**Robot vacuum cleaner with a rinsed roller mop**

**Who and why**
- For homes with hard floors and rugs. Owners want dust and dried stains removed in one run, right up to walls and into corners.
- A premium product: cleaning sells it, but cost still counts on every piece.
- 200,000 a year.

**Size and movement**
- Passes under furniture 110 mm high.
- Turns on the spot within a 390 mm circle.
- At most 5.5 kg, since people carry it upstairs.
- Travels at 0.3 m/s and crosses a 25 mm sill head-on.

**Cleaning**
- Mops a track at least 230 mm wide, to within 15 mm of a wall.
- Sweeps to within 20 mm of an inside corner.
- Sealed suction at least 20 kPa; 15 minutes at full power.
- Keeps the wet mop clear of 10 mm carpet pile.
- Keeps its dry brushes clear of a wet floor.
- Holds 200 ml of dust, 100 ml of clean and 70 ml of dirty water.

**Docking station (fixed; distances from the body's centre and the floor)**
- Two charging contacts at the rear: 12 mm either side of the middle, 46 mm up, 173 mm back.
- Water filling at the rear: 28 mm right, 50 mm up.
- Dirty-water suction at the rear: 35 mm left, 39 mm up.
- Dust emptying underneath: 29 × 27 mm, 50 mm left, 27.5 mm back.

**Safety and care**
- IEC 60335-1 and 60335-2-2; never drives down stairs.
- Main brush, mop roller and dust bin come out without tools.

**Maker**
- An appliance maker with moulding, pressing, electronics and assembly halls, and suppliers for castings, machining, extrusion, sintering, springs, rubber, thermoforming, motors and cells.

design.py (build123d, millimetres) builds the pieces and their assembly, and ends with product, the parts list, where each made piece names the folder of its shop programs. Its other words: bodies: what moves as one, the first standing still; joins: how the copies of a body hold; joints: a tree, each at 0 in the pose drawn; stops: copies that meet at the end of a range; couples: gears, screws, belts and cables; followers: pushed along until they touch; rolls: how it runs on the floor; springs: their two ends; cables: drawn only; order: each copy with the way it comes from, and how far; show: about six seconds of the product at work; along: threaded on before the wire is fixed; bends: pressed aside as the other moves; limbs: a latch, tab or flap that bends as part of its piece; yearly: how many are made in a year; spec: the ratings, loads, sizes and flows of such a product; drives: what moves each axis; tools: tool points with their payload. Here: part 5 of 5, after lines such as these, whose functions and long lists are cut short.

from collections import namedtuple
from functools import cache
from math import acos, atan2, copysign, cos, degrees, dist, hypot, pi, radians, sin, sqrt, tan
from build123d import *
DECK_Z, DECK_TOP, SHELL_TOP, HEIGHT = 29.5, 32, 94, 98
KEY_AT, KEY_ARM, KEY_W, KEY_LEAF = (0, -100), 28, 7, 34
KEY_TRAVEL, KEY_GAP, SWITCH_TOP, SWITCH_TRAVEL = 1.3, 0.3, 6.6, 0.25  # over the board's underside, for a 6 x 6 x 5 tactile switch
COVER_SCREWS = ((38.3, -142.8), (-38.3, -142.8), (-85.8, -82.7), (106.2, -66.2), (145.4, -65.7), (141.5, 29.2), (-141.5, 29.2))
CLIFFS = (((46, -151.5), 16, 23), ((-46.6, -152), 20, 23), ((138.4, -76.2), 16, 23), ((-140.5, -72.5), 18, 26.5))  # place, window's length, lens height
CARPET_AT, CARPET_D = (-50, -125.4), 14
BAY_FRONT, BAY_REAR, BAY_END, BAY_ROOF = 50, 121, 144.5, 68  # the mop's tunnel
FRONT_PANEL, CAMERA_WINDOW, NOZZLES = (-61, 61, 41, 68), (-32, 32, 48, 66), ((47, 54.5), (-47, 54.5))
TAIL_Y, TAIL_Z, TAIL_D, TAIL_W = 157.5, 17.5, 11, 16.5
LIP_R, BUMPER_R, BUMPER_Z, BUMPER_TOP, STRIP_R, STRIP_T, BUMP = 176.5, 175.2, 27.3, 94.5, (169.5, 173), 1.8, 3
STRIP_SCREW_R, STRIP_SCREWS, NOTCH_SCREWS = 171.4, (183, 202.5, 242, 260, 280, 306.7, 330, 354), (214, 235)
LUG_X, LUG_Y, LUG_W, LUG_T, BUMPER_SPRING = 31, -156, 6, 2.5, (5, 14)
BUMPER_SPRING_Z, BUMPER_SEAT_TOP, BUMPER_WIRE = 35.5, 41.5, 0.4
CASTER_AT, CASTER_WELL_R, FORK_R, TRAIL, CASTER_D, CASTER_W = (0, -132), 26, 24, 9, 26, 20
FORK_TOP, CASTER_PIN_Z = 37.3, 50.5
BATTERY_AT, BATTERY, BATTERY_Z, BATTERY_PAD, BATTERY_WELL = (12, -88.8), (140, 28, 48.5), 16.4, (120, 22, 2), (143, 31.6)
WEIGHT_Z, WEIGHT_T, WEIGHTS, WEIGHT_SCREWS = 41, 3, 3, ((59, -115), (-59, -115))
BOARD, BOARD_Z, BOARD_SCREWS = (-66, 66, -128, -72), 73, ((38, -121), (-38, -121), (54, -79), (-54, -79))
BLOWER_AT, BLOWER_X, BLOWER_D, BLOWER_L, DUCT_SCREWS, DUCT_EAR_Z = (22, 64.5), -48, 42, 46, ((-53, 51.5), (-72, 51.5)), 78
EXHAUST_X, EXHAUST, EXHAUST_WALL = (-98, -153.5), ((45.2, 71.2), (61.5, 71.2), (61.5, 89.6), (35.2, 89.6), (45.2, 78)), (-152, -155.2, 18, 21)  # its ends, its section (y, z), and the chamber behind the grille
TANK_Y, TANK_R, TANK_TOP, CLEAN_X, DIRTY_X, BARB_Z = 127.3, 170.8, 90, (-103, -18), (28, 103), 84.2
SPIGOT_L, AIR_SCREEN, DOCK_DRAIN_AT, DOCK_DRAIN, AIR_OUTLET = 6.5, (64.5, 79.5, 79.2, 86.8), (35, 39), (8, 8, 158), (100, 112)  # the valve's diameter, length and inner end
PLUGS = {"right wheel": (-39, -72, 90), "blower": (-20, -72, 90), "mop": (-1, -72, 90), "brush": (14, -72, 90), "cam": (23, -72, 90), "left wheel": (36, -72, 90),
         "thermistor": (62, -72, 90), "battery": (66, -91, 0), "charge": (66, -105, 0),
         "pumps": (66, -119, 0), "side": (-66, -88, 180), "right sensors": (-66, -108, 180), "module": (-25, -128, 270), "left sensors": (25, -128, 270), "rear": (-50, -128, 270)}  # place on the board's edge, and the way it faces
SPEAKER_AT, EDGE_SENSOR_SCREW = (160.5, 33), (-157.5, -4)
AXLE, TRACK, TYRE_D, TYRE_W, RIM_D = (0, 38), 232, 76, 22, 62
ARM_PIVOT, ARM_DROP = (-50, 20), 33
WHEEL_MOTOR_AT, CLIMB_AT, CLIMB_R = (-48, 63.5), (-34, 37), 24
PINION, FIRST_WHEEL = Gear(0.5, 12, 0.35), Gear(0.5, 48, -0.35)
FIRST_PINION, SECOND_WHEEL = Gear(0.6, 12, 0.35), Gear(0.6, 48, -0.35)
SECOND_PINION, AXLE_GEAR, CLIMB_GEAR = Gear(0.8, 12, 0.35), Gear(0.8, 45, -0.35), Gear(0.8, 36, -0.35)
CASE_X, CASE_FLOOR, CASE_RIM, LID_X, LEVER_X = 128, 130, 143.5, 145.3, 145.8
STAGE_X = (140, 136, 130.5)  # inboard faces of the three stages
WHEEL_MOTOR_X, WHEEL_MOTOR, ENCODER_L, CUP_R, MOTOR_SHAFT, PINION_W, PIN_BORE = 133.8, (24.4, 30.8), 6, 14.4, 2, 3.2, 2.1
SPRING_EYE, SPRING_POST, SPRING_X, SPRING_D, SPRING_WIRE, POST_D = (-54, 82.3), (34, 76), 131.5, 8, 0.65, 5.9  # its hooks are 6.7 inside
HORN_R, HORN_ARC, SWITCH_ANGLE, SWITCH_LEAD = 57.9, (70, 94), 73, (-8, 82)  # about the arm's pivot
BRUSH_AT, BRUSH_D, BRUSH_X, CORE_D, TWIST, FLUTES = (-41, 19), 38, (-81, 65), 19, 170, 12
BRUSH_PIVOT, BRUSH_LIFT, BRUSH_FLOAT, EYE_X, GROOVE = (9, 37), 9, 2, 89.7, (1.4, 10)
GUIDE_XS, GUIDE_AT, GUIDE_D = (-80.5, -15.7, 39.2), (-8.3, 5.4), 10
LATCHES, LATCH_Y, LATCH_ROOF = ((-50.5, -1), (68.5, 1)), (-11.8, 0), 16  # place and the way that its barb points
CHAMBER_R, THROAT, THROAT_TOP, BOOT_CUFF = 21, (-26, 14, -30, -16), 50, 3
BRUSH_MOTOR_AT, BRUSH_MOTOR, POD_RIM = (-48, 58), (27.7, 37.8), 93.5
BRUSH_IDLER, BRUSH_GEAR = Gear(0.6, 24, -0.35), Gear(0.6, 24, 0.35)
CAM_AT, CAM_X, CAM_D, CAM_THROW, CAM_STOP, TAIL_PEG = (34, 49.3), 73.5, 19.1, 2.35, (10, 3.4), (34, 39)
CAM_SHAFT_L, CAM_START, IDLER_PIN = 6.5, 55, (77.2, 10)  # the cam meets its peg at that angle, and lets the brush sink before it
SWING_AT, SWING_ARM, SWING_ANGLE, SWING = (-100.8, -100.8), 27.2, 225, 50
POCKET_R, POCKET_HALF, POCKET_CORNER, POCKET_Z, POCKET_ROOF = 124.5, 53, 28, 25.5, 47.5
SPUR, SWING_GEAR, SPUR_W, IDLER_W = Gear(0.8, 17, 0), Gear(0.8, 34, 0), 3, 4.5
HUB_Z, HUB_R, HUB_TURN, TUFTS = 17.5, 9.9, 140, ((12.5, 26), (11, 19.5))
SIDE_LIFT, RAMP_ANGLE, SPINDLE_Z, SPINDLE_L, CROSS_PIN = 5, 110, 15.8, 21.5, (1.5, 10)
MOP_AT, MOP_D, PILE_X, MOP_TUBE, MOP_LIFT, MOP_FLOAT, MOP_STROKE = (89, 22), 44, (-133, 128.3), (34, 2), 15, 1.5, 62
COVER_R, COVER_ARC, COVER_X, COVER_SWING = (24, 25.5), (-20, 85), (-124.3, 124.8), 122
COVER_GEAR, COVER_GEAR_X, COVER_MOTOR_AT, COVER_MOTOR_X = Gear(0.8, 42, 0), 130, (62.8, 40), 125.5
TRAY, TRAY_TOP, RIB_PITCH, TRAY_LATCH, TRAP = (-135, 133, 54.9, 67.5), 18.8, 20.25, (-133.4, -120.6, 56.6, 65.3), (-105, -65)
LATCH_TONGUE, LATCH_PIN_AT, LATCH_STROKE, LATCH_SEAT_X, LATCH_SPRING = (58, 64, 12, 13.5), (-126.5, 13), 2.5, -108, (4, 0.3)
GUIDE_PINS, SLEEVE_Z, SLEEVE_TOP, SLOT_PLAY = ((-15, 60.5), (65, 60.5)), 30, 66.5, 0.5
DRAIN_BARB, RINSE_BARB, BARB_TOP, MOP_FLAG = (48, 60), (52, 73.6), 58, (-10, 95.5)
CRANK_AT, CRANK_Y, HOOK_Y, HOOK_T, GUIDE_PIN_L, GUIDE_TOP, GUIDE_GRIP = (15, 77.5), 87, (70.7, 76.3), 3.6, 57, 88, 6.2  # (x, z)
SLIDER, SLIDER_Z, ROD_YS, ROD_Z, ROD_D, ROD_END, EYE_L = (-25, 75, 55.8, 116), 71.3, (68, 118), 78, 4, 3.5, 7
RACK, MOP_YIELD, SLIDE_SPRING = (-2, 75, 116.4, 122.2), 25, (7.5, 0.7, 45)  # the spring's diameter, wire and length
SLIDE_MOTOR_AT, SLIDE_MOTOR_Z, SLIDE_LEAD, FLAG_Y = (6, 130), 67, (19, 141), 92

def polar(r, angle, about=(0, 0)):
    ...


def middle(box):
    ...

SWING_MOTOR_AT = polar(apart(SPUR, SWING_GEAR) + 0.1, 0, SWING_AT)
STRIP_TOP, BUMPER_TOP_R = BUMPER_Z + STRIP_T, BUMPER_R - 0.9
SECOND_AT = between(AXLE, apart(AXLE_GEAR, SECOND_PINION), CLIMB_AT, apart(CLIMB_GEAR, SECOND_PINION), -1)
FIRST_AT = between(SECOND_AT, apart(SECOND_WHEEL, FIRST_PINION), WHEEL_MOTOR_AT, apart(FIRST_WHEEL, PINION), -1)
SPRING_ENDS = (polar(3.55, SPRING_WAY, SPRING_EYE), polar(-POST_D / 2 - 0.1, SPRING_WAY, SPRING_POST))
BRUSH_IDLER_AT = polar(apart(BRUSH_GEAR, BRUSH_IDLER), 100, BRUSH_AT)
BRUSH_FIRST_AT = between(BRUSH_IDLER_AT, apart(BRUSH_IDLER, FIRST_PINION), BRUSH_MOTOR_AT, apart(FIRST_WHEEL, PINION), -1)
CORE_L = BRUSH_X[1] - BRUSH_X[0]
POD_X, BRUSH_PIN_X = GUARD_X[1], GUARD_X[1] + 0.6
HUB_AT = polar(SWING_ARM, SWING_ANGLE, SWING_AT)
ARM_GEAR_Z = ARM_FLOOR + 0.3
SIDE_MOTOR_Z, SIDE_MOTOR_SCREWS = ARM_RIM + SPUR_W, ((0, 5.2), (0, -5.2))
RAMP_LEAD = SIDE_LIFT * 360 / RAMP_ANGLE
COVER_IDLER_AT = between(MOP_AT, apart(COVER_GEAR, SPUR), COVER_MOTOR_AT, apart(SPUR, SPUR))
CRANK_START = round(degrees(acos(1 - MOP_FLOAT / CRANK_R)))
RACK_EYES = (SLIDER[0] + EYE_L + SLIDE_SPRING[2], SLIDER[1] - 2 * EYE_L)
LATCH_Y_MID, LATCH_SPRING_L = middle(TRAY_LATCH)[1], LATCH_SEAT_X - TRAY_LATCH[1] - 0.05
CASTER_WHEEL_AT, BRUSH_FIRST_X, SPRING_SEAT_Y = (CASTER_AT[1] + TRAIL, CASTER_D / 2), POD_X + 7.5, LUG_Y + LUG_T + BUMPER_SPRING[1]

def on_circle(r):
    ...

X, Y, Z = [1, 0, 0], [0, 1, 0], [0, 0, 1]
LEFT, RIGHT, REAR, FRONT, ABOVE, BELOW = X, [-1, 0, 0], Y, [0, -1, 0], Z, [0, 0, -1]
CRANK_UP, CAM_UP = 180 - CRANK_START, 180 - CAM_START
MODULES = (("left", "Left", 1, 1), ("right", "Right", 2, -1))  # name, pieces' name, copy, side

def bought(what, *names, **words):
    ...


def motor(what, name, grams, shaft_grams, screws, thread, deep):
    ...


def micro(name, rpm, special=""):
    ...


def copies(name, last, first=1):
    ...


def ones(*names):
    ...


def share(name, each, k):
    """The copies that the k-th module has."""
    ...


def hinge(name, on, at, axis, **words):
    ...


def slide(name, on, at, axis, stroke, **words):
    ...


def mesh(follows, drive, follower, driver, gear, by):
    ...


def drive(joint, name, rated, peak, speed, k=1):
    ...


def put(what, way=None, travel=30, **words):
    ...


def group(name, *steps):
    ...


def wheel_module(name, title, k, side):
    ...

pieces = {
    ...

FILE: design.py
    **bought("pan-head thread-forming screw 1.8 x 10 for plastics", "Switch screw", finish="zinc steel", material="steel", grams=0.2, threads=[{"male": True, "d": 1.8, "pitch": -0.8, "from": [0, 0, 0], "to": [0, 0, -10]}]),
    **bought("sealing screw ISO 7045 M2.5 x 5, A2, with an O-ring under its head", "Roller motor screw", finish="stainless steel", material="stainless steel", grams=0.4,
             threads=[{"male": True, "d": 2.5, "pitch": 0.45, "from": [0, 0, 0], "to": [0, 0, -5]}]),
    # These machine screws go in with thread lock
    **bought("ISO7045 M3x10", "Wheel screw"), **bought("ISO7045 M2x8", "Lever screw"),
    **bought("ISO7045 M2.5x5", "Wheel motor screw", "Brush motor screw"),
    **bought("ISO7045 M2x5", "Side motor screw"),
    **bought("ISO7045 M1.6x4", "Swing motor screw", "Slide motor screw", "Lift motor screw", "Cover motor screw"),
    **bought("large washer ISO 7094, 3.2 x 12 x 1", "Rod washer", "Spring washer", finish="zinc steel", material="steel", grams=0.8),
    **bought("ISO2338 2x12", "Level probe", "Latch pin", finish="stainless steel"), **bought("ISO2338 2x14", "First gear pin"), **bought("ISO2338 2x16", "Second gear pin"), **bought("ISO2338 4x10", "Idler pin"),
    # Slots, grooves and knurls of these pins are not drawn
    **bought("slotted spring pin ISO 8752 1.5 x 10", "Cross pin", finish="steel", material="spring steel", grams=0.1),
    **bought("grooved pin ISO 8745 4 x 16", "Brush pivot", finish="steel", material="steel", grams=1.5),
    **bought("axle pin 2 x 12 with knurled ends", "Guide wheel axle", finish="blackened steel", material="steel", grams=0.3),
    **bought("axle pin 3 x 24 with knurled ends", "Tail axle", finish="blackened steel", material="steel", grams=1.3),
    **bought("axle pin 3 x 30 with knurled ends", "Caster axle", finish="blackened steel", material="steel", grams=1.6),
    **bought("ground linear shaft 4 h6 x 169, stainless", "Guide rod", finish="stainless steel", material="stainless steel", grams=16.5),
    **bought("BEARING 6800", "Wheel bearing inner ring", "Wheel bearing outer ring"),
    **bought("BEARING 688", "Brush bearing inner ring", "Brush bearing outer ring"),
    **bought("BEARING 685", "Lid bearing inner ring", "Lid bearing outer ring"),
    **bought("ball bearing 6700-2RS, 10 x 15 x 4", "Drive bearing inner ring", "Drive bearing outer ring", finish="steel", material="steel", grams=1),
    **bought("BEARING 685", "Roller bearing inner ring", "Roller bearing outer ring"),  # the sealed stainless kind
    **bought("MAGNET 6x2", "Shell magnet", "Lid magnet"),
    **bought("MAGNET 8x3", "Cap magnet"),
    **bought("sintered bronze bush 4 x 8 x 4", "Spindle bush", "Idler bush", finish="bronze", material="sintered bronze", grams=1),
    **bought("sealing ring G 4 x 8 x 2, NBR", "Spindle seal", finish="black rubber", material="rubber NBR", grams=0.2),
    **bought("self-adhesive PTFE vent membrane 7 mm", "Tank vent", finish="white plastic", material="plastic", grams=0.02),
    **bought("self-adhesive oleophobic PTFE vent membrane 15 x 7.6", "Air screen", finish="white plastic", material="plastic", grams=0.05),
    **bought("check valve cartridge 8 x 8, opens at 10 kPa", "Drain valve", finish="white plastic", material="plastic", grams=0.4),
    **bought("rotary shaft seal 4 x 8 x 3, NBR", "Shaft seal", finish="black rubber", material="rubber NBR", grams=0.3),
    **motor("DC motor 370, 14.4 V 6 W, 6000 rpm, with Hall encoder and knurled shaft", "Wheel motor", 62, 0.4, on_circle(8.5), (2.5, 0.45), 4),
    **motor("DC motor 28 mm, 14.4 V 15 W, 11000 rpm, with knurled shaft", "Brush motor", 80, 0.4, on_circle(8), (2.5, 0.45), 4),
    **motor("planetary gear motor 24 mm, 14.4 V 8 W, 220 rpm", "Roller motor", 135, 2, on_circle(8.5), (2.5, 0.45), 4),
    **motor("spur gear motor 16 mm, 12 V 2 W, 200 rpm", "Side motor", 32, 1, SIDE_MOTOR_SCREWS, (2, 0.4), 3),
    **micro("Cam motor", 30, "6.5 mm shaft"), **micro("Swing motor", 100, "Hall encoder"), **micro("Slide motor", 60), **micro("Lift motor", 30), **micro("Cover motor", 60),
    **bought("brushless suction motor 18 V 150 W, 27 kPa, with impeller and driver", "Blower", finish="aluminium", material="steel", grams=160),
    **bought("brushless suction motor 18 V 150 W, 27 kPa, with impeller and driver", "Impeller", finish="aluminium", material="aluminium", grams=12),
    **bought("diaphragm air pump 12 V 2 W", "Air pump", finish="black plastic", material="plastic", grams=45),
    **bought("diaphragm water pump 12 V 2 W", "Water pump", finish="black plastic", material="plastic", grams=45),
    **bought("duckbill check valve 6 mm, silicone", "Fill valve", finish="black rubber", material="silicone", grams=0.3),
    **bought("pleated filter E11, 64 x 50 x 9, with foam gasket", "Filter", finish="white plastic", material="paper", grams=12),
    **bought("pleated filter E11, 64 x 50 x 9, with foam gasket", "Filter gasket", finish="black rubber", material="foam", grams=0.2),
    **bought("microfibre pile sleeve 34 x 44 x 261", "Pile", finish="#c4c5c8 fabric", material="fabric", grams=55),
    **bought("nylon bristle strip, 9 high", "Bristle strip", finish="#77787c plastic", material="nylon bristles", grams=2, flexible=True),
    **bought("nylon bristle tuft 3.2 x 54", "Tuft", finish="#8d8f94 plastic", material="nylon bristles", grams=0.3, flexible=True),
    **bought("lithium-ion battery pack 17.8 V 4 Ah, with protection board, thermistor and AWG 14 lead with XT60 plug", "Battery", finish="#2b4f9e plastic", material="plastic", grams=450),
    **bought("micro switch D2F with lever, 30 V 0.1 A", "Drop switch", finish="black plastic", material="plastic", grams=0.6),
    **bought("infrared cliff sensor module 3.3 V 20 mA", "Cliff sensor", finish="#3b3c40 plastic", material="plastic", grams=2),
    **bought("ultrasonic carpet sensor 300 kHz, 5 V", "Carpet sensor", finish="black plastic", material="plastic", grams=3),
    **bought("slotted optical switch 3.3 V 20 mA", "Bump sensor", "End sensor", "Lift sensor", finish="black plastic", material="plastic", grams=0.8),
    **bought("camera module with two line lasers, 5 V 1.5 W", "Camera", finish="black plastic", material="plastic", grams=20),
    **bought("solid-state time-of-flight lidar module 5 V 2 W", "Lidar", finish="black plastic", material="plastic", grams=42),
    **bought("line-laser edge sensor module 5 V 0.5 W", "Edge sensor", finish="black plastic", material="plastic", grams=9),
    **bought("infrared dock receiver module 3.3 V", "Dock receiver", finish="black plastic", material="plastic", grams=2),
    **bought("compute module, quad-core with Wi-Fi and microphone, 5 V 5 W", "Compute module", finish="green plastic", material="plastic", grams=14),
    **bought("loudspeaker 20 x 30, 8 ohm 1 W", "Speaker", finish="black plastic", material="plastic", grams=5),
}

bodies = {
    "frame": ["Chassis-1"],
    "bumper": [*ones("Bumper", "Bumper cap", "Bumper strip"), *copies("Slit window", 2), *copies("Strip screw", len(STRIP_SCREWS + NOTCH_SCREWS))],
    "caster": [*ones("Caster fork", "Caster axle"), "Pivot pin-3"], "caster wheel": ["Caster wheel-1"], "tail roller": ["Tail roller-1"],
    "brush lift": [*ones("Brush housing", "Brush guard", "Guard lip", "Brush gearcase", "Brush gear lid", "Brush motor", "Idler pin", "Drive bearing outer ring", "Lid bearing outer ring"), "First gear pin-3", *copies("Guide wheel axle", 3),
                   *copies("Brush gearcase screw", 2), *copies("Brush lid screw", 3), *copies("Brush motor screw", 2), *copies("Brush bearing outer ring", 2)],
    "main brush": [*ones("Brush drive gear", "Drive bearing inner ring", "Lid bearing inner ring", "Brush core"), *copies("Brush fin", 4), *copies("Bristle strip", 2), *copies("Brush plug", 2), *copies("Brush bearing inner ring", 2)],
    "brush idler": ones("Brush idler", "Idler bush"), "brush first gear": ["First gear-3"], "brush rotor": ["Brush motor shaft-1", "Motor pinion-3"], "brush cam": ones("Cam motor shaft", "Lift cam"),
    **{f"guide wheel {k}": [f"Guide wheel-{k}"] for k in (1, 2, 3)},
    "side swing": [*ones("Swing arm", "Swing arm lid", "Side motor", "Spindle bush", "Spindle seal"), *copies("Swing arm screw", 2), *copies("Side motor screw", 2)],
    "swing rotor": ["Swing motor shaft-1", "Spur pinion-2"], "side rotor": ones("Side motor shaft", "Spur pinion"), "side idler": ["Spur idler-1"], "side brush": ones("Ramp gear", "Ramp cap"),
    "side brush lift": [*ones("Spindle", "Cross pin", "Side brush hub", "Side brush screw"), *copies("Tuft", 2)],
    "mop slide": ones("Rack", "Slide spring"), "mop yield": [*ones("Slider", "Lift motor", "Lift sensor"), *copies("Lift motor screw", 2), *copies("Guide pin", 2)],
    "slide rotor": ["Slide motor shaft-1", "Spur pinion-3"], "lift crank": ones("Lift motor shaft", "Lift crank"),
    "mop lift": [*ones("Mop hood", "Manifold", "Scraper", "Tray", "Sieve", "Latch pin", "Latch spring", "Drive end", "Motor cap", "Roller motor", "Shaft seal", "Roller bearing outer ring", "End plate", "Roller cap", "Cap button", "Cover catch", "Cover motor"),
                 "Cover track-1", *copies("Cap magnet", 2), *copies("Scraper screw", 3), *copies("Drive end screw", 2), *copies("Motor cap screw", 2), *copies("Roller motor screw", 2), *copies("Cover motor screw", 2)],
    "mop roller": ones("Roller motor shaft", "Drive dog", "Roller tube", "Pile", "Drive plug", "Idler plug", "Roller bearing inner ring"),
    "roller cover": ones("Roller cover", "Cover gear", "Cover tail"), "cover idler": ["Spur idler-2"], "cover rotor": ["Cover motor shaft-1", "Spur pinion-4"],
    "tray latch": ["Tray latch-1"], "impeller": ["Impeller-1"],
}

joints = [
    # Each lug has its own spring, stop and sensor, so a touch on a flank rocks the bumper about the other lug and trips that side alone; only the slide is listed
    slide("bumper", "frame", (0, LUG_Y, STRIP_TOP), Y, BUMP),
    hinge("caster", "frame", (*CASTER_AT, FORK_TOP), Z), hinge("caster wheel", "caster", (0, *CASTER_WHEEL_AT), X), hinge("tail roller", "frame", (0, TAIL_Y, TAIL_Z), X),
    hinge("brush cam", "frame", (CAM_X, *CAM_AT), X, range=[-CAM_START, CAM_UP]), hinge("brush lift", "frame", (0, *BRUSH_PIVOT), RIGHT, range=[-BRUSH_FLOAT, BRUSH_LIFT]),
    hinge("main brush", "brush lift", (0, *BRUSH_AT), X), hinge("brush idler", "brush lift", (POD_X + 5, *BRUSH_IDLER_AT), X),
    hinge("brush first gear", "brush lift", (BRUSH_FIRST_X, *BRUSH_FIRST_AT), X), hinge("brush rotor", "brush lift", (POD_X, *BRUSH_MOTOR_AT), X),
    *[hinge(f"guide wheel {k}", "brush lift", (x, *GUIDE_AT), X) for k, x in enumerate(GUIDE_XS, 1)],
    hinge("side swing", "frame", (*SWING_AT, POCKET_ROOF), Z, range=[-SWING, SWING]), hinge("swing rotor", "frame", (*SWING_MOTOR_AT, POCKET_ROOF), Z),
    hinge("side brush", "side swing", (*HUB_AT, ARM_GEAR_Z), Z), hinge("side idler", "side swing", (*polar(SWING_ARM / 2, SWING_ANGLE, SWING_AT), ARM_GEAR_Z), Z),
    hinge("side rotor", "side swing", (*SWING_AT, SIDE_MOTOR_Z), Z),
    {**hinge("side brush lift", "side brush", (*HUB_AT, ARM_GEAR_Z), Z, range=[0, RAMP_ANGLE], pitch=RAMP_LEAD, holds_by="load"), "type": "screw"},
    slide("mop slide", "frame", (RACK_EYES[0], ROD_YS[1], ROD_Z), RIGHT, MOP_STROKE), hinge("slide rotor", "frame", (*SLIDE_MOTOR_AT, SLIDER_Z), Z),
    slide("mop yield", "mop slide", (SLIDER[0], ROD_YS[1], ROD_Z), LEFT, MOP_YIELD, after={"mop slide": MOP_STROKE}),
    hinge("lift crank", "mop yield", (CRANK_AT[0], CRANK_Y, CRANK_AT[1]), FRONT, range=[-CRANK_START, CRANK_UP]),
    {**slide("mop lift", "mop yield", (*GUIDE_PINS[0], SLEEVE_TOP), Z, MOP_LIFT), "range": [-MOP_FLOAT, MOP_LIFT]},
    slide("tray latch", "mop lift", (TRAY_LATCH[1], LATCH_Y_MID, LATCH_PIN_AT[1]), X, LATCH_STROKE),
    # The roller turns against the travel: from the floor its pile meets the scraper first, and then the rinse.
    hinge("mop roller", "mop lift", (0, *MOP_AT), RIGHT), hinge("roller cover", "mop lift", (0, *MOP_AT), RIGHT, range=[0, COVER_SWING], after={"lift crank": CRANK_UP}),
    hinge("cover idler", "mop lift", (COVER_GEAR_X, *COVER_IDLER_AT), RIGHT), hinge("cover rotor", "mop lift", (COVER_GEAR_X, *COVER_MOTOR_AT), RIGHT),
    hinge("impeller", "frame", (BLOWER_X - 20, *BLOWER_AT), X),
]

couples = [
    mesh("brush idler", "main brush", "Brush idler-1", "Brush drive gear-1", BRUSH_IDLER, BRUSH_GEAR), mesh("brush first gear", "brush idler", "First gear-3", "Brush idler-1", FIRST_PINION, BRUSH_IDLER),
    mesh("brush rotor", "brush first gear", "Motor pinion-3", "First gear-3", PINION, FIRST_WHEEL),
    mesh("swing rotor", "side swing", "Spur pinion-2", "Swing arm lid-1", SPUR, SWING_GEAR),
    mesh("side idler", "side brush", "Spur idler-1", "Ramp gear-1", SPUR, SPUR), mesh("side rotor", "side idler", "Spur pinion-1", "Spur idler-1", SPUR, SPUR),
    {"follows": "slide rotor", "drive": "mop slide", "ratio": -360 / (pi * SPUR.module * SPUR.count), "between": ["Spur pinion-3", "Rack-1"]},
    mesh("cover idler", "roller cover", "Spur idler-2", "Cover gear-1", SPUR, COVER_GEAR), mesh("cover rotor", "cover idler", "Spur pinion-4", "Spur idler-2", SPUR, SPUR),
]

# Peaks are those at the bridges' current limits, under the 0.25 N m that strips an N20. Cam, crank, cover and swing arm have hard stops at or just past their ends.
# The swing arm is homed on its stop and held by its encoder against the brush's 0.04 N m; a harder knock turns its gearing backward
drives = [
    drive("main brush", "Brush motor", 0.08, 0.2, 8200), drive("brush cam", "Cam motor", 0.1, 0.2, 180),
    drive("side brush", "Side motor", 0.04, 0.08, 1200), drive("side swing", "Swing motor", 0.065, 0.13, 300),
    drive("mop slide", "Slide motor", 6, 16, 42), drive("lift crank", "Lift motor", 0.1, 0.2, 180),
    drive("mop roller", "Roller motor", 0.22, 0.7, 1320), drive("roller cover", "Cover motor", 0.09, 0.24, 145),
    {"joint": "impeller", "by": ones("Blower", "Impeller"), "rated": 0.014, "peak": 0.02, "speed": 480000},
]

joins = [
    *[[a, b, "weld"] for a, b in (ones("Start key", "Upper shell"), ones("Front panel", "Upper shell"), ones("Rear panel", "Upper shell"), ones("Bumper cap", "Bumper"), ones("Manifold", "Mop hood"), ones("Roller cap", "End plate"),
                                  ones("Clean tank lid", "Clean tank"), ones("Dirty tank lid", "Dirty tank"), ones("Roller cover", "Cover gear"), ones("Roller cover", "Cover tail"), ones("Ramp cap", "Ramp gear"))],
    *[[a, b, "glue"] for a, b in (ones("Camera window", "Front panel"), ones("Edge window", "Upper shell"), ones("Rear window", "Rear panel"), ones("Dock receiver", "Rear panel"), ones("Guard lip", "Brush guard"),
                                  ones("Pile", "Roller tube"), ones("Drive plug", "Roller tube"), ones("Idler plug", "Roller tube"), ones("Battery pad", "Bottom cover"), ones("Drain body", "Chassis"),
                                  ones("Cover catch", "Mop hood"), ones("Cover track", "Mop hood"), ones("Cap button", "Roller cap"), ones("Cap magnet", "End plate"), ("Cap magnet-2", "Mop hood-1"),
                                  ones("Latch pin", "Tray"), ones("Tank vent", "Clean tank lid"), ones("Air screen", "Dirty tank lid"), ones("Drain valve", "Dirty tank"),
                                  ("Battery pad-2", "Battery-1"), ("Battery pad-3", "Battery-1"), ones("Bin gasket", "Bin lid"))],
    ["Dust flap-1", "Dust bin-1", "glue"],  # only along its edge at the studs; the rest swings down when the dock empties the bin
    # The shaft's flat drives each zinc pinion; it slips on with retaining compound, since a press would load the small gearbox.
    *[[pinion, f"{name} motor shaft-1", "glue"] for pinion, name in zip(copies("Spur pinion", 4), ("Side", "Swing", "Slide", "Cover"))],
    *[[copy, host, "glue"] for name, count, host in (("Shell magnet", 4, "Upper shell-1"), ("Lid magnet", 4, "Lid-1"), ("Slit window", 2, "Bumper-1"), ("Charging contact", 2, "Rear panel-1"), ("Spray nozzle", 2, "Front panel-1"),
                                                     ("Level probe", 2, "Dirty tank lid-1"), ("End pad", 2, "Battery-1"), ("Tuft", 2, "Side brush hub-1")) for copy in copies(name, count)],
    *[[copy, "Brush core-1", "glue"] for copy in (*copies("Bristle strip", 2), *copies("Brush fin", 4))],
    *[[tread, lever, "glue"] for tread, lever in zip(copies("Climbing tread", 2), copies("Climbing lever", 2))],
    *[[copy, "Chassis-1", "glue"] for copy in (*copies("Bump sensor", 2), *copies("End sensor", 2), *copies("Cliff sensor", 4), *ones("Carpet sensor", "Speaker"))],
    ["Cam motor-1", "Left carrier-1", "glue"], ["Sieve-1", "Tray-1", "rests"],
    *[[a, b, "magnet"] for a, b in (*zip(copies("Lid magnet", 4), copies("Shell magnet", 4)), copies("Cap magnet", 2))],
    *[[copy, host, "press"] for name, count, host in (("Guide wheel axle", 3, "Brush guard-1"), ("Brush plug", 2, "Brush core-1"), ("Guide pin", 2, "Slider-1"), ("Pump sleeve", 3, "Chassis-1")) for copy in copies(name, count)],
    *[[a, b, "press"] for a, b in (ones("Tail axle", "Rear cover"), ones("Caster axle", "Caster fork"), ("Pivot pin-3", "Caster fork-1"), ones("Drain plug", "Drain body"), ones("Drain seal", "Drain body"),
                                   ones("Idler pin", "Brush gearcase"), ones("Idler bush", "Brush idler"), ones("Drive bearing outer ring", "Brush gearcase"), ones("Drive bearing inner ring", "Brush drive gear"),
                                   ones("Lid bearing outer ring", "Brush gear lid"), ones("Lid bearing inner ring", "Brush drive gear"), ones("Exhaust duct", "Blower duct"),
                                   ("First gear pin-3", "Brush gearcase-1"), ("Motor pinion-3", "Brush motor shaft-1"), ones("Lift cam", "Cam motor shaft"),
                                   ones("Lift sensor", "Slider"), ones("Spindle bush", "Swing arm"), ones("Spindle seal", "Swing arm"), ones("Cross pin", "Spindle"), ones("Lift crank", "Lift motor shaft"),
                                   ones("Shaft seal", "Drive end"), ones("Drive dog", "Roller motor shaft"), ones("Roller bearing inner ring", "Idler plug"), ones("Roller bearing outer ring", "Roller cap"),
                                   ones("Bin gasket", "Dust bin"), ones("Throat boot", "Dust bin"), ones("Blower", "Blower boot"), ones("Blower boot", "Blower duct"), ones("Inlet guard", "Blower boot"), ones("Fill valve", "Clean tank"),
                                   ones("Air pump", "Pump sleeve"), ("Water pump-1", "Pump sleeve-2"), ("Water pump-2", "Pump sleeve-3"))],
    ["Brush guard-1", "Brush housing-1", "snap"],
]

stops = [{"joint": "bumper", "at": at, "between": ones("Bumper strip", "Chassis")} for at in (0, BUMP)]
stops += [{"joint": "side brush lift", "at": at, "between": ones("Cross pin", "Ramp gear")} for at in (0, RAMP_ANGLE)]
stops += [{"joint": "mop slide", "at": at, "between": ones("Rack", "Chassis")} for at in (0, MOP_STROKE)]
stops += [{"joint": "mop yield", "at": at, "between": ones("Slider", "Rack")} for at in (0, MOP_YIELD)]
stops += [{"joint": "tray latch", "at": at, "between": ones("Tray latch", "Latch pin")} for at in (0, LATCH_STROKE)]
springs = [{"copy": f"Bumper spring-{k}", "from": ["bumper", [side * LUG_X, LUG_Y + LUG_T, BUMPER_SPRING_Z]], "to": ["frame", [side * LUG_X, SPRING_SEAT_Y, BUMPER_SPRING_Z]]} for _, _, k, side in MODULES]
springs.append({"copy": "Slide spring-1", "from": ["mop yield", [SLIDER[0] + EYE_L, ROD_YS[1], ROD_Z]], "to": ["mop slide", [RACK_EYES[0], ROD_YS[1], ROD_Z]]})
springs.append({"copy": "Latch spring-1", "from": ["tray latch", [TRAY_LATCH[1], LATCH_Y_MID, LATCH_PIN_AT[1]]], "to": ["mop lift", [TRAY_LATCH[1] + LATCH_SPRING_L, LATCH_Y_MID, LATCH_PIN_AT[1]]]})

for name, title, k, side in MODULES:
    arm, wheel, second, first, rotor, climber = (f"{name} {part}" for part in ("suspension", "wheel", "second gear", "first gear", "rotor", "climber"))
    case, carrier_copy = ones(f"{title} gearcase", f"{title} carrier")
    bodies |= {arm: [case, f"{title} gear lid-1", f"Wheel motor-{k}", f"First gear pin-{k}", f"Second gear pin-{k}", f"Wheel bearing outer ring-{k}", *share("Gear lid screw", 3, k), *share("Wheel motor screw", 2, k)],
               wheel: [f"{piece}-{k}" for piece in ("Axle gear", "Wheel bearing inner ring", "Wheel hub", "Tyre", "Wheel screw")],
               second: [f"Second gear-{k}"], first: [f"First gear-{k}"], rotor: [f"Wheel motor shaft-{k}", f"Motor pinion-{k}"],
               climber: [f"{piece}-{k}" for piece in ("Climbing gear", "Climbing lever", "Climbing tread", "Lever screw")]}
    joints += [hinge(arm, "frame", (side * CASE_X, *ARM_PIVOT), RIGHT, range=[0, ARM_DROP], lifted=True),
               *(hinge(body, arm, (side * x, *at), X) for body, x, at in ((wheel, CASE_X, AXLE), (second, STAGE_X[1], SECOND_AT), (first, STAGE_X[0], FIRST_AT), (rotor, WHEEL_MOTOR_X, WHEEL_MOTOR_AT), (climber, CASE_RIM, CLIMB_AT)))]
    couples += [mesh(second, wheel, f"Second gear-{k}", f"Axle gear-{k}", SECOND_PINION, AXLE_GEAR), mesh(first, second, f"First gear-{k}", f"Second gear-{k}", FIRST_PINION, SECOND_WHEEL),
                mesh(rotor, first, f"Motor pinion-{k}", f"First gear-{k}", PINION, FIRST_WHEEL), mesh(climber, second, f"Climbing gear-{k}", f"Second gear-{k}", CLIMB_GEAR, SECOND_PINION)]
    drives.append(drive(wheel, "Wheel motor", 0.4, 1.6, 600, k))
    stops += [{"joint": arm, "at": at, "between": [case, carrier_copy]} for at in (0, ARM_DROP)]
    springs.append({"copy": f"Wheel spring-{k}", "from": [arm, [side * SPRING_X, *SPRING_ENDS[0]]], "to": ["frame", [side * SPRING_X, *SPRING_ENDS[1]]]})
    joins += [[f"{piece}-{k}", host, "press"] for piece, host in (
        ("Pivot pin", carrier_copy), ("Brush pivot", carrier_copy), ("First gear pin", case), ("Second gear pin", case), ("Wheel bearing outer ring", case),
        ("Wheel bearing inner ring", f"Axle gear-{k}"), ("Tyre", f"Wheel hub-{k}"), ("Motor pinion", f"Wheel motor shaft-{k}"), ("Brush bearing inner ring", f"Brush plug-{k}"))]

order = [
    put("Chassis-1"),
    group("belly", put("Belly plate-1"), put("Hatch-1", BELOW), put(copies("Hatch screw", 2), BELOW)), put("@belly", BELOW), put(copies("Belly screw", 3), ABOVE, 70),
    put([*copies("Cliff sensor", 4), "Carpet sensor-1"], BELOW),
    group("brush case", put("Brush gearcase-1"), put(ones("Drive bearing inner ring", "Drive bearing outer ring"), RIGHT), put("Idler pin-1", LEFT)),
    group("brush idler", put("Brush idler-1"), put("Idler bush-1", LEFT)), group("brush lid", put("Brush gear lid-1"), put(ones("Lid bearing inner ring", "Lid bearing outer ring"), RIGHT)),
    group("brush drive", put("Brush housing-1"), put("@brush case", LEFT), put(copies("Brush gearcase screw", 2), LEFT), put(ones("Brush motor", "Brush motor shaft"), path=[[-13, 0, 0], [0, 0, 40]]),
          put(copies("Brush motor screw", 2), LEFT), put(["Brush drive gear-1", "First gear pin-3"], LEFT), put("@brush idler", LEFT), put("First gear-3", LEFT), put("Motor pinion-3", LEFT),
          put("@brush lid", LEFT), put(copies("Brush lid screw", 3), LEFT)),
    put("@brush drive", ABOVE, 100),
    *[step for module in MODULES for step in (*wheel_module(*module), put(f"@{module[0]} module", ABOVE, 110))],
    put(copies("Carrier screw", 4), ABOVE, 70), put("Brush pivot-1", path=[[-24, 0, 0], [0, 0, 70]]), put("Brush pivot-2", path=[[18, 0, 0], [0, 0, 70]]),
    # mop
    put(ones("Slide motor", "Slide motor shaft"), BELOW, 60), put(copies("Slide motor screw", 2), ABOVE), put("Spur pinion-3", ABOVE),
    group("slider", put("Slider-1"), put(ones("Lift motor", "Lift motor shaft"), ABOVE), put(copies("Lift motor screw", 2), path=[[0, -6, 0], [0, 0, 20]]),
          put("Lift crank-1", path=[[0, -6, 0], [0, 0, 20]]), put("Lift sensor-1", ABOVE), put("Rack-1", REAR), put("Slide spring-1", ABOVE), put(copies("Guide rod", 2), RIGHT, 180)),
    put(copies("End sensor", 2), ABOVE), put("@slider", ABOVE), put(copies("Rod washer", 4), ABOVE), put(copies("Rod screw", 4), ABOVE),
    group("roller cover", put("Roller cover-1"), put("Cover gear-1", LEFT), put("Cover tail-1", RIGHT)),
    group("drive end", put("Drive end-1"), put(ones("Roller motor", "Roller motor shaft"), LEFT, 90), put(copies("Roller motor screw", 2), RIGHT), put("Shaft seal-1", RIGHT), put("Drive dog-1", RIGHT), put("Spur idler-2", RIGHT, 90)),
    group("tray", put("Tray-1"), group("latch", put("Tray latch-1"), put("Latch spring-1", LEFT)), put("@latch", BELOW), put("Latch pin-1", FRONT), put("Sieve-1", ABOVE)),
    group("mop", put("Mop hood-1"), put("Manifold-1", BELOW, 50), put(ones("Cover motor", "Cover motor shaft"), path=[[-10, 0, 0], [0, 0, 30]]), put(copies("Cover motor screw", 2), LEFT),
          put("Spur pinion-4", LEFT), put("@roller cover", BELOW, 60), put(["Cover track-1", "Cap magnet-2"], RIGHT), put("Scraper-1", BELOW), put(copies("Scraper screw", 3), BELOW), put("@tray", path=[[1.8, 0, 0], [0, 0, -30]]),
          put("@drive end", LEFT, 90), put(copies("Drive end screw", 2), LEFT), put("Motor cap-1", LEFT), put(copies("Motor cap screw", 2), LEFT), put("Cover catch-1", BELOW)),
    put("@mop", path=[[-8, 0, 0], [0, 0, -90]]), put(copies("Guide pin", 2), ABOVE, 70),
    # bumper, caster and side brush
    group("bumper", put("Bumper-1"), put(copies("Slit window", 2), REAR), put("Bumper cap-1", ABOVE), put("Bumper strip-1", BELOW), put(copies("Strip screw", len(STRIP_SCREWS + NOTCH_SCREWS)), BELOW, 40)),
    put("@bumper", BELOW, 110), put(copies("Bumper spring", 2), ABOVE, 70), put(copies("Bump sensor", 2), ABOVE, 70),
    group("caster", put("Caster fork-1"), group("caster wheel", put("Caster wheel-1"), put("Caster axle-1", LEFT, 40)), put("@caster wheel", BELOW)), put("@caster", BELOW, 45), put("Pivot pin-3", ABOVE, 70),
    group("side motor", put("Swing arm lid-1"), put(ones("Side motor", "Side motor shaft"), ABOVE, 40), put(copies("Side motor screw", 2), BELOW), put("Spur pinion-1", BELOW)),
    group("spindle", put("Spindle-1"), put("Cross pin-1", [*polar(1, SWING_ANGLE), 0])),
    group("side arm", put("Swing arm-1"), put("Spindle seal-1", ABOVE), put("Spindle bush-1", ABOVE), put("Spur idler-1", ABOVE), put("Ramp gear-1", ABOVE), put("@spindle", ABOVE, 40), put("Ramp cap-1", ABOVE), put("@side motor", ABOVE), put(copies("Swing arm screw", 2), BELOW)),
    put(ones("Swing motor", "Swing motor shaft"), ABOVE, 60), put(copies("Swing motor screw", 2), BELOW, 55), put("Spur pinion-2", BELOW, 55), put("@side arm", BELOW, 90),
    put("Pocket cover-1", BELOW), put(copies("Pocket screw", 2), BELOW, 45),
    # air, water and electrics
    group("blower", put("Blower duct-1"), put("Blower boot-1", RIGHT, 70), put("Inlet guard-1", RIGHT, 60), put(ones("Blower", "Impeller"), RIGHT, 60), put("Exhaust duct-1", RIGHT)), put("@blower", ABOVE, 60), put(copies("Duct screw", 2), ABOVE),
    group("clean tank", put("Clean tank-1"), put("Clean tank lid-1", FRONT), put("Fill valve-1", REAR), put("Tank vent-1", FRONT)),
    group("dirty lid", put("Dirty tank lid-1"), put("Air screen-1", REAR)), group("dirty tank", put("Dirty tank-1"), put("@dirty lid", FRONT), put("Drain valve-1", REAR), put(copies("Level probe", 2), FRONT)),
    put(["@clean tank"], ABOVE, 70), put(["@dirty tank"], ABOVE, 70), put(copies("Tank screw", 2), ABOVE, 70),
    group("drain", put("Drain body-1"), put("Drain plug-1", BELOW), put("Drain seal-1", ABOVE)), put("@drain", BELOW, 40),
    put(copies("Pump sleeve", 3), ABOVE, 70), put(["Air pump-1", *copies("Water pump", 2)], ABOVE, 70), put(ones("Edge sensor", "Speaker"), ABOVE, 70), put("Edge sensor screw-1", ABOVE, 70),
    *[put(copy, ABOVE, 60) for copy in copies("Counterweight", WEIGHTS)], put(copies("Weight screw", 2), ABOVE, 60),
    put("Heat sink-1", ABOVE, 45), put("Compute module-1", ABOVE), put(copies("Module screw", 2), ABOVE), put("Main board-1", ABOVE), put(copies("Board screw", 4), ABOVE),
    # the battery's lead goes up through its well and is plugged in while the board lies open
    group("battery", put("Battery-1"), put("Battery pad-2", REAR), put("Battery pad-3", FRONT), put("End pad-1", LEFT), put("End pad-2", RIGHT)),
    put("@battery", BELOW, 70), group("bottom cover", put("Bottom cover-1"), put("Battery pad-1", ABOVE)), put("@bottom cover", BELOW, 40), put(copies("Bottom screw", len(COVER_SCREWS)), BELOW, 40),
    # the shell's leads and hose are plugged in while it is held 90 above the chassis, and their loops are then laid in
    group("front panel", put("Front panel-1"), put(copies("Spray nozzle", 2), FRONT), put("Camera-1", REAR), put(copies("Camera screw", 2), REAR), put("Camera window-1", FRONT)),
    group("rear panel", put("Rear panel-1"), put([*copies("Charging contact", 2), "Rear window-1"], REAR), put("Dock receiver-1", FRONT)),
    group("shell", put("Upper shell-1"), put("Lidar-1", BELOW, 70), put(copies("Lidar screw", 2), BELOW, 70), put("@rear panel", path=[[0, -10, 0], [0, 0, -80]]), put("@front panel", FRONT), put("Edge window-1", RIGHT),
          put([*copies("Shell magnet", 4), "Start key-1"], ABOVE)),
    put("@shell", ABOVE, 90), put(copies("Shell screw", 4), ABOVE),
    group("rear cover", put("Rear cover-1"), group("tail roller", put("Tail roller-1"), put("Tail axle-1", LEFT, 40)), put("@tail roller", BELOW)), put("@rear cover", BELOW, 40), put(copies("Rear screw", 4), BELOW, 40),
    # what the owner fits and changes without opening the robot
    group("roller cap", put("Roller cap-1"), put("End plate-1", RIGHT), put("Cap button-1", RIGHT), put(["Cap magnet-1", "Roller bearing inner ring-1", "Roller bearing outer ring-1"], LEFT)),
    group("roller", put("Roller tube-1"), put("Pile-1", RIGHT, 270), put("Drive plug-1", LEFT, 90), put("Idler plug-1", RIGHT), put("@roller cap", RIGHT)), put("@roller", RIGHT, 310),
    group("main brush", put("Brush core-1"), *[put(copy, LEFT, CORE_L + 5, lead=CORE_L * 360 / TWIST, at=[0, *BRUSH_AT]) for copy in (*copies("Brush fin", 4), *copies("Bristle strip", 2))],
          put("Brush plug-1", LEFT), put("Brush plug-2", RIGHT),
          put(ones("Brush bearing inner ring", "Brush bearing outer ring"), LEFT), put(["Brush bearing inner ring-2", "Brush bearing outer ring-2"], RIGHT)),
    put("@main brush", BELOW, 50),
    *[group(f"guide wheel {k}", put(f"Guide wheel-{k}"), put(f"Guide wheel axle-{k}", LEFT)) for k in (1, 2, 3)],
    group("guard", put("Brush guard-1"), put("Guard lip-1", BELOW), *[put(f"@guide wheel {k}", BELOW) for k in (1, 2, 3)]), put("@guard", BELOW),
    group("side brush", put("Side brush hub-1"), put(copies("Tuft", 2), [*polar(1, HUB_TURN), 0])), put("@side brush", BELOW), put("Side brush screw-1", BELOW),
    group("bin lid", put("Bin lid-1"), put("Bin gasket-1", BELOW)),
    group("bin", put("Dust bin-1"), put(ones("Dust flap", "Throat boot"), BELOW), put(ones("Filter", "Filter gasket"), ABOVE, 70), put("@bin lid", ABOVE)), put("@bin", ABOVE, 80),
    group("lid", put("Lid-1"), put(copies("Lid magnet", 4), BELOW)), put("@lid", ABOVE),
]

HOSE, LEAD, THIN_LEAD, RED = "white rubber", "black rubber", "#8a8d93 plastic", "#c0281e plastic"


def plugged(name, aside, straight, deep=4):
    """A lead's first two corners: on its pins of the board's plug, and where it first bends; the heavy plugs are deeper and higher."""
    x, y, facing = PLUGS[name]
    return [(*polar(out, facing, polar(aside, facing + 90, (x, y))), BOARD_Z + (6 if deep > 4 else 3.5)) for out in (-deep, straight)]


def route(d, corners):
    """Straight runs between corners (x, y, z), each bent to a little over three diameters; a corner on a moving body names it."""
    points, on = [Vector(*c[:3]) for c in corners], [c[3] if len(c) > 3 else "frame" for c in corners]
    ways = [(b - a).normalized() for a, b in zip(points, points[1:])]
    through = [(on[0], points[0], ways[0])]
    for body, at, come, go in zip(on[1:], points[1:], ways, ways[1:]):
        back = 3.2 * d * tan(radians(come.get_angle(go)) / 2)
        through += [(body, at - come * back, come), (body, at + go * back, go)]
    return [*through, (on[-1], points[-1], ways[-1])]


def cable(d, finish, through):
    return {"d": d, "finish": finish, "through": [[body, [round(v, 2) for v in at], [round(v, 3) for v in way]] for body, at, way in through]}


def laid(d, finish, *corners):
    """A hose, a single wire or a sheathed cable of several cores."""
    return cable(d, finish, route(d, corners))


def wires(count, width, *corners):
    """So many single wires in a bundle of that width."""
    through, gap = route(width, corners), sin(pi / count)
    d, aside, strands = width * gap / (1 + gap), through[0][2].cross(Vector(Z)), [[] for _ in range(count)]
    for (body, at, way), (_, _, last) in zip(through, through[:1] + through):
        aside = (aside - (last + way) * (aside.dot(way) / (1 + last.dot(way)))).normalized()
        for k, strand in enumerate(strands):
            u, v = polar((width - d) / 2, 360 * k / count)
            strand.append((body, at + aside * u + way.cross(aside) * v, way))
    return [cable(round(d, 2), finish, strand) for finish, strand in zip((RED, LEAD, THIN_LEAD, THIN_LEAD), strands)]


# Supply rails
#   VBAT  17.8 V, 11 A steady and 19 A at most: from the battery's XT60 plug on AWG 14, through a 20 A fuse and a transistor that the
#         main switch under the lid turns off. The dock charges the pack at 4 A through the two contacts, a transistor and two
#         diodes. With the main switch on, the dock's own voltage turns that transistor on, so that a flat pack wakes; the controller
#         turns it off, and reads the pack's voltage and temperature, and the dock's voltage.
#   +5V   3 A, stepped down from VBAT: compute module (and through it camera, lidar and speaker), edge and carpet sensors.
#   +3V3  0.8 A, from +5V: controller, inertial unit, encoders, cliff, bump, end and lift sensors, dock receiver, level probes.
# Loads, each on the plug that its cable names below
#   blower 8.5 A on a 10 A plug, with its own driver, a speed input and a tacho; main brush 2.9 A on a 10 A plug; wheels and mop roller
#   1.8 A, the side brush 0.5 A and five small gear motors 0.24 A each on 2 A plugs. Each of these has a DRV8231A bridge that limits
#   the current and is pulsed down to the motor's voltage. Wheels and swing arm report by their encoders, the others by their current,
#   which shows a jam or an end stop; the roller's cover shuts only when the lift sensor sees the mop up.
#   Three pumps take 0.2 A each, behind a 1.5 A fuse on low-side switches. The start key, the two drop switches and the bump and
#   cliff sensors are controller inputs that stop all drives. The gearing holds lifts and slide; there are no brakes.
#   The rear sensors' plug has 14 pins, more than any motor plug, so that it can't take a motor's place.
cables = [
    laid(3, RED, (53, -94.6, BOARD_Z + 6), (80, -94.6, BOARD_Z + 6), (80, -94.6, BATTERY_Z + BATTERY[2])),  # battery, plus
    laid(3, LEAD, (53, -87.4, BOARD_Z + 6), (80, -87.4, BOARD_Z + 6), (80, -87.4, BATTERY_Z + BATTERY[2])),  # battery, minus
    *wires(2, 1.4, *plugged("thermistor", 0, 4), (69, -66, 74.5), (73, -77, 69.5), (73, -80, BATTERY_Z + BATTERY[2])),  # its thermistor
    *wires(4, 5, *plugged("blower", 0, 24, 11), (-39, -60, 56), (-78, -53, 51.5), (-90, -34, 59.5), (-95.4, -6, 64.5), (-95.3, 1, 64.5), (-93.5, 9, 64.5)),  # blower
    laid(2.4, LEAD, *plugged("left wheel", 2, 30), (55, -11, 78), (83, -15, 82.5), (98, -41, 80.5, "left suspension"), (97.6, -48, 75.5, "left suspension")),  # left wheel motor and encoder
    laid(2.4, LEAD, *plugged("right wheel", -2, 7), (-81, -54, 65), (-89, -33, 69), (-94, -28, 82), (-96, -47, 82, "right suspension"), (-97.6, -48, 75.5, "right suspension")),  # right wheel motor and encoder
    *wires(2, 3, *plugged("brush", 0, 7, 11), (26, -60, 73.5), (38, -52, 64, "brush lift"), (42.2, -49, 62, "brush lift")),  # brush motor
    *wires(2, 1.6, *plugged("cam", 0, 2), (32, -52, 74.5), (45, -21, 70.5), (99, 33, 59.5), (98, 34, 52)),  # brush lift motor
    *wires(2, 1.4, *plugged("left wheel", -5, 2), (53, -35, 84.5), (77, -7, 82), (105.4, *SWITCH_LEAD), (105.4, -22, 83), (105.4, -26, 80.7)),  # left drop switch
    *wires(2, 1.4, *plugged("right wheel", 5, 4), (-83, -56, 79), (-97, -8, 82), (-105.4, *SWITCH_LEAD), (-105.4, -22, 83), (-105.4, -26, 80.7)),  # right drop switch
    # The next four roll in a loop in the lane behind the bin as the mop slides.
    *wires(2, 1.6, *plugged("mop", -6, 4), (31, -55, 86.5), (50, -15, 82), (78, 19, 71.5), (69, 51, 72.5), (-16, 51.3, 73.5), (-16, 51.3, 88.5),  # mop lift motor
           (30, 51.3, 88.5, "mop yield"), (38, 93, 78, "mop yield"), (25, 111, 78, "mop yield"), (19.2, 112.6, CRANK_AT[1], "mop yield")),
    *wires(3, 1.2, *plugged("rear", -6, 5), (-45, -133, 84.5), (-3, -95, 87.5), (30, -58, 88.5), (58, -18, 83), (73, 17, 78.5), (70, 51, 74), (-14, 51.3, 76), (-14, 51.3, 86.5),  # lift sensor
           (28, 51.3, 86.5, "mop yield"), (21, 92, 86, "mop yield"), (-5, 103, 81, "mop yield"), (-10, 104, 77.5, "mop yield")),

    *wires(2, 1.6, *plugged("mop", 2, 6), (28, -57, 81.5), (45, -46, 82.5), (77, -10, 78.5), (72, 52, 75), (-14, 53.8, 76), (-14, 53.8, 86.5),  # cover motor
           (35, 53.8, 86.5, "mop yield"), (40, 56, 82, "mop yield"), (49, 65, 60, "mop lift"), (54, 66, 55, "mop lift"), (74, 68, 52, "mop lift"), (88, 66, 52, "mop lift"), (94, 64, 48.5, "mop lift"), (98.5, 62.8, 44, "mop lift")),
    *wires(2, 2, *plugged("mop", -2, 5), (30, -56, 79), (40, -39, 80.5), (80, 3, 75.5), (75, 53, 73.5), (-16, 53.8, 73.5), (-16, 53.8, 88.5),  # roller motor
           (40, 53.8, 88.5, "mop yield"), (47, 64, 71.5, "mop yield"), (55, 70, 54, "mop lift"), (62, 71, 52, "mop lift"), (120, 69, 51.6, "mop lift"), (140, 61.3, 51.6, "mop lift"), (137.6, 61.3, 40, "mop lift"), (137.2, 63, 28, "mop lift"), (137.2, 78, 24, "mop lift"), (135, 89, 22, "mop lift")),
    *wires(2, 1.6, *plugged("mop", 6, 4), (28, -53, 66.5), (42, -30, 60.5), (89, 24, 72), (92, 91, 76), (29, 110, 82.5), (20, 122, 86), (*SLIDE_LEAD, 44), (*SLIDE_LEAD, 23), (*SLIDE_MOTOR_AT, 23), (*SLIDE_MOTOR_AT, 42)),  # slide motor
    *wires(2, 1.6, *plugged("side", -6, 2), (-90, -93, 88.5), (*SWING_AT, 89.4, "side swing"), (*SWING_AT, 83.6, "side swing")),  # side brush motor
    laid(2.4, LEAD, *plugged("side", 2, 4), (-76, -88, 86.5), (*SWING_MOTOR_AT, 89), (*SWING_MOTOR_AT, 81)),  # swing motor and encoder
    laid(1.8, RED, *plugged("charge", -2, 4, 11), (78, -98, 79.5), (86, -29, 85), (92, 27, 83.5), (93, 110, 88), (83, 122, 88.5), (25, 124, 88.5), (13, 155, 76.5), (12, 168.7, 63), (12, 168.7, 55.6)),  # charging contact, plus
    laid(1.8, LEAD, *plugged("charge", 2, 3, 11), (76, -97, 79.5), (83, -24, 84.5), (86, 24, 84.5), (89, 104, 84.5), (77, 117, 87), (-9, 125, 89.5), (-13, 163, 70.5), (-12, 168.7, 63), (-12, 168.7, 55.6)),  # charging contact, minus
    *wires(2, 1.4, *plugged("pumps", 4, 3), (77, -101, 81.5), (79, -23, 85), (91, 33, 80), (90, 71, 81.5), (29, 117, 88), (22, 141, 67), (16, 154, 56), (10.5, 154, 56)),  # rinse pump
    *wires(2, 1.4, *plugged("pumps", 0, 2), (85, -111, 70), (100, -103, 58.5), (103, -100.5, 56)),  # air pump
    *wires(2, 1.4, *plugged("pumps", -4, 6), (70, -120, 67.5), (70, -120, 59.5), (71.5, -121, 56)),  # spray pump
    *wires(3, 1.2, *plugged("right sensors", 8, 3), (-73, -125, 71.5), (-55, -149, 52.5), (*CLIFFS[1][0], 41), (*CLIFFS[1][0], 35)),  # cliff sensor 2
    *wires(3, 1.2, *plugged("right sensors", 2, 3), (-71, -113, 72.5), (-52, -113, 56), (-41.2, -113, 55), (-41.2, -113, 37), (*CARPET_AT, 37.5), (*CARPET_AT, 32)),  # carpet sensor
    *wires(3, 1.2, *plugged("right sensors", 5, 3), (-71, -117, 73.5), (-58, -130, 62), (-31, -142, 45.5)),  # bump sensor 2
    *wires(3, 1.2, *plugged("right sensors", -4, 3), (-76, -94, 73.5), (*CLIFFS[3][0], 58), (*CLIFFS[3][0], 38.5)),  # cliff sensor 4
    *wires(3, 1.2, *plugged("right sensors", -8, 2), (-79, -92, 74.5), (-145, -69, 81), (-147, -67, 81), (-155, -28, 76.5), (-155.4, -24, 74)),  # edge sensor
    *wires(3, 1.2, *plugged("left sensors", -3, 3), (35, -139, 66.5), (31, -142, 45.5)),  # bump sensor 1
    *wires(3, 1.2, *plugged("left sensors", 0, 3), (35, -142, 66.5), (45, -150, 46.5), (*CLIFFS[0][0], 41), (*CLIFFS[0][0], 35)),  # cliff sensor 1
    *wires(3, 1.2, *plugged("left sensors", 3, 3), (32, -134, 75), (72, -111, 61), (103, -104, 59.5), (*CLIFFS[2][0], 50), (*CLIFFS[2][0], 35)),  # cliff sensor 3
    *wires(3, 1.2, *plugged("rear", -4, 6), (-49, -129, 88.5), (-19, -88, 87), (29, -57, 88), (47, -32, 86.5), (85, 22, 80), (86, 105, 85.5), (72, 112, 89), (-82, 100, 88.5), (-90, 97, 84.5), (-100, 92, 74.5)),  # end sensor 2
    *wires(3, 1.2, *plugged("rear", -2, 4), (-47, -135, 80), (-12, -99, 87.5), (31, -55, 83.5), (55, -16, 82), (80, 28, 72), (88, 74, 79), (89, 87, 77.5), (88.5, 92, 74.5)),  # end sensor 1
    *wires(3, 1.2, *plugged("rear", 0, 6), (-42, -129, 86.5), (-11, -93, 89), (31, -57, 86.5), (55, -27, 86), (82, 27, 83.5), (66, 102, 85.5), (30, 120, 87.5), (15, 141, 79.5), (3, 162, 78.5), (0, 167, 78)),  # dock receiver
    laid(1.2, THIN_LEAD, *plugged("rear", 2, 3), (-43, -134, 80), (0, -94, 88.5), (28, -62, 85.5), (58, -15, 82), (88, 32, 69), (86, 87, 80.5), (58, 122, 84.5), (53, 123.6, 79)),  # level probe 1
    laid(1.2, THIN_LEAD, *plugged("rear", 4, 3), (-40, -134, 79.5), (-8, -103, 86), (43, -48, 84.5), (64, -17, 82.5), (85, 28, 78.5), (93, 108, 80), (60, 123, 88.5), (59, 123.6, 79)),  # level probe 2
    *wires(4, 2.4, *plugged("module", 0, 7), (-37, -145, 74.5), (-43, -124, 71), (-22, -125, 68.4)),  # compute module
    laid(1, THIN_LEAD, (22, -122, 68.4), (30, -127, 69.5), (40, -109, 69), (72, -108, 65), (74, -112, 63.5), (61, -130, 61), (40, -135, 69), (17, -135, 80)),  # lidar, with a loop for lifting the shell
    laid(1, THIN_LEAD, (-22, -122, 68.4), (-53, -103, 70.5), (-66, -101, 68), (-74, -108, 64), (-73, -114, 63), (-37, -134, 67), (-25, -147, 69), (-18.6, -150.5, 63)),  # camera, likewise
    *wires(2, 1.2, (22, -117, 68.4), (35, -115, 70.5), (83, -103, 72), (131, -82, 76.5), (147, -67, 77.5), (155, -40, 76), (160, 29, 64), (*SPEAKER_AT, 62)),  # speaker
    laid(4, HOSE, (5, 154, 69.5), (5, 154, 86.5), (16, 127, 87), (21, 111, 82.5), (*RINSE_BARB, 86.5, "mop yield"), (*RINSE_BARB, BARB_TOP - 3.5, "mop lift")),  # rinse pump to the manifold
    laid(4, HOSE, (40, 122.5, BARB_Z), (40, 108, BARB_Z), (71, 84, 80.5, "mop yield"), (60, 71, 87, "mop yield"), (*DRAIN_BARB, 87, "mop yield"), (*DRAIN_BARB, BARB_TOP - 3.5, "mop lift")),  # dirty tank to the tray
    laid(4, HOSE, (-30, 122.5, BARB_Z), (-30, 104, BARB_Z), (-4, 107, 87), (-5, 154, 87), (-5, 154, 69.5)),  # clean tank to the rinse pump
    laid(4, HOSE, (-30, 130.3, BARB_Z), (-30, 147, BARB_Z), (-30, 147, 35)),  # dip tube
    laid(4, HOSE, (-40, 130.3, BARB_Z), (-40, 147, BARB_Z), (-40, 147, 35)),  # dip tube
    laid(4, HOSE, (72, 122.5, BARB_Z), (72, 112, BARB_Z), (83, 89, 87.5), (90, -41, 87.5), (98, -90, 87), (98, -90, 69.5)),  # dirty tank to the air pump
    laid(4, HOSE, (108, -90, 69.5), (108, -90, 88), (97, -66, 87), (97, 99, 87.5), (*AIR_OUTLET, 86), (*AIR_OUTLET, BAY_ROOF)),  # air pump to the mop's tunnel
    laid(4, HOSE, (-40, 122.5, BARB_Z), (-40, 99, BARB_Z), (-22, 103, 88), (73, 93, 87.5), (83, -37, 87.5), (77, -121, 87), (77, -121, 69.5)),  # clean tank to the spray pump
    laid(4, HOSE, (87, -121, 69.5), (87, -121, 87), (129, -105, 84), (104, -120, 59.5), (84, -137, 53.5), (63, -128, 53.5), (NOZZLES[0][0], -129, NOZZLES[0][1]), (NOZZLES[0][0], -145.5, NOZZLES[0][1])),  # spray pump to the left jet, with a loop for lifting the shell
    laid(4, HOSE, (87, -121, 69.5), (87, -121, 87), (62, -128, 85.5), (56, -128, 85.5), (24, -134, 87.5), (-20, -131, 88), (NOZZLES[1][0], -129, NOZZLES[1][1]), (NOZZLES[1][0], -145.5, NOZZLES[1][1])),  # its branch to the right jet; the Y-piece is not drawn
]

product = {
    "name": "Robot vacuum cleaner with roller mop",
    "yearly": 200000,
    "pieces": pieces, "bodies": bodies, "joins": joins, "joints": joints, "stops": stops, "couples": couples, "springs": springs, "drives": drives, "cables": cables, "order": order,
    "followers": [{"joint": "brush lift", "between": ones("Brush gearcase", "Lift cam"), "toward": -1}, {"joint": "mop lift", "between": ones("Mop hood", "Lift crank"), "toward": -1}],
    "limbs": [{"name": "start key", "of": "Start key-1", "box": [[-KEY_ARM, KEY_AT[1] - KEY_ARM - 1, BOARD_Z], [KEY_ARM, KEY_AT[1] + KEY_LEAF - 1, HEIGHT + 1]],
               "at": [KEY_AT[0], KEY_AT[1] + KEY_LEAF, SHELL_TOP + 1.25], "axis": X, "range": [0, round(degrees((KEY_GAP + SWITCH_TRAVEL) / KEY_LEAF), 1)]}],
    "bends": [ones("Throat boot", "Brush housing"), *([tuft, "Bottom cover-1"] for tuft in copies("Tuft", 2))],
    "rolls": {"along": FRONT, "wheels": [["left wheel", "Tyre-1"], ["right wheel", "Tyre-2"], ["caster wheel", "Caster wheel-1"]]},
    "tools": [{"on": "Side brush hub-1", "at": [*HUB_AT, HUB_Z], "payload_kg": 0.02}, {"on": "Mop hood-1", "at": [0, *MOP_AT], "payload_kg": 0.15}],
    "show": [
        {"move": {"roll": 150, "main brush": 1080, "side brush": 720, "mop roller": 540, "impeller": 1440}, "seconds": 1.5, "steady": True},
        {"move": {"roll": 300, "main brush": 2160, "side brush": 1440, "mop roller": 1080, "side swing": -SWING, "mop slide": MOP_STROKE}, "seconds": 1.5, "steady": True},
        {"move": {"side swing": SWING, "mop slide": 0}, "seconds": 1.2},
        {"move": {"lift crank": CRANK_UP, "brush cam": CAM_UP, "side brush lift": RAMP_ANGLE, "side swing": 0}, "seconds": 1},
        {"move": {"roller cover": COVER_SWING, "roll": 400}, "seconds": 1.2},
    ],
    "spec": {"size": [353, 351, 98], "grams": 5000, "volts": 17.8, "watts": 190,
             "flows": [{"of": "air", "in": [*middle(THROAT), LATCH_ROOF + 14], "out": [EXHAUST_X[1] - 3, 53, 80], "bore": 3}]},
}
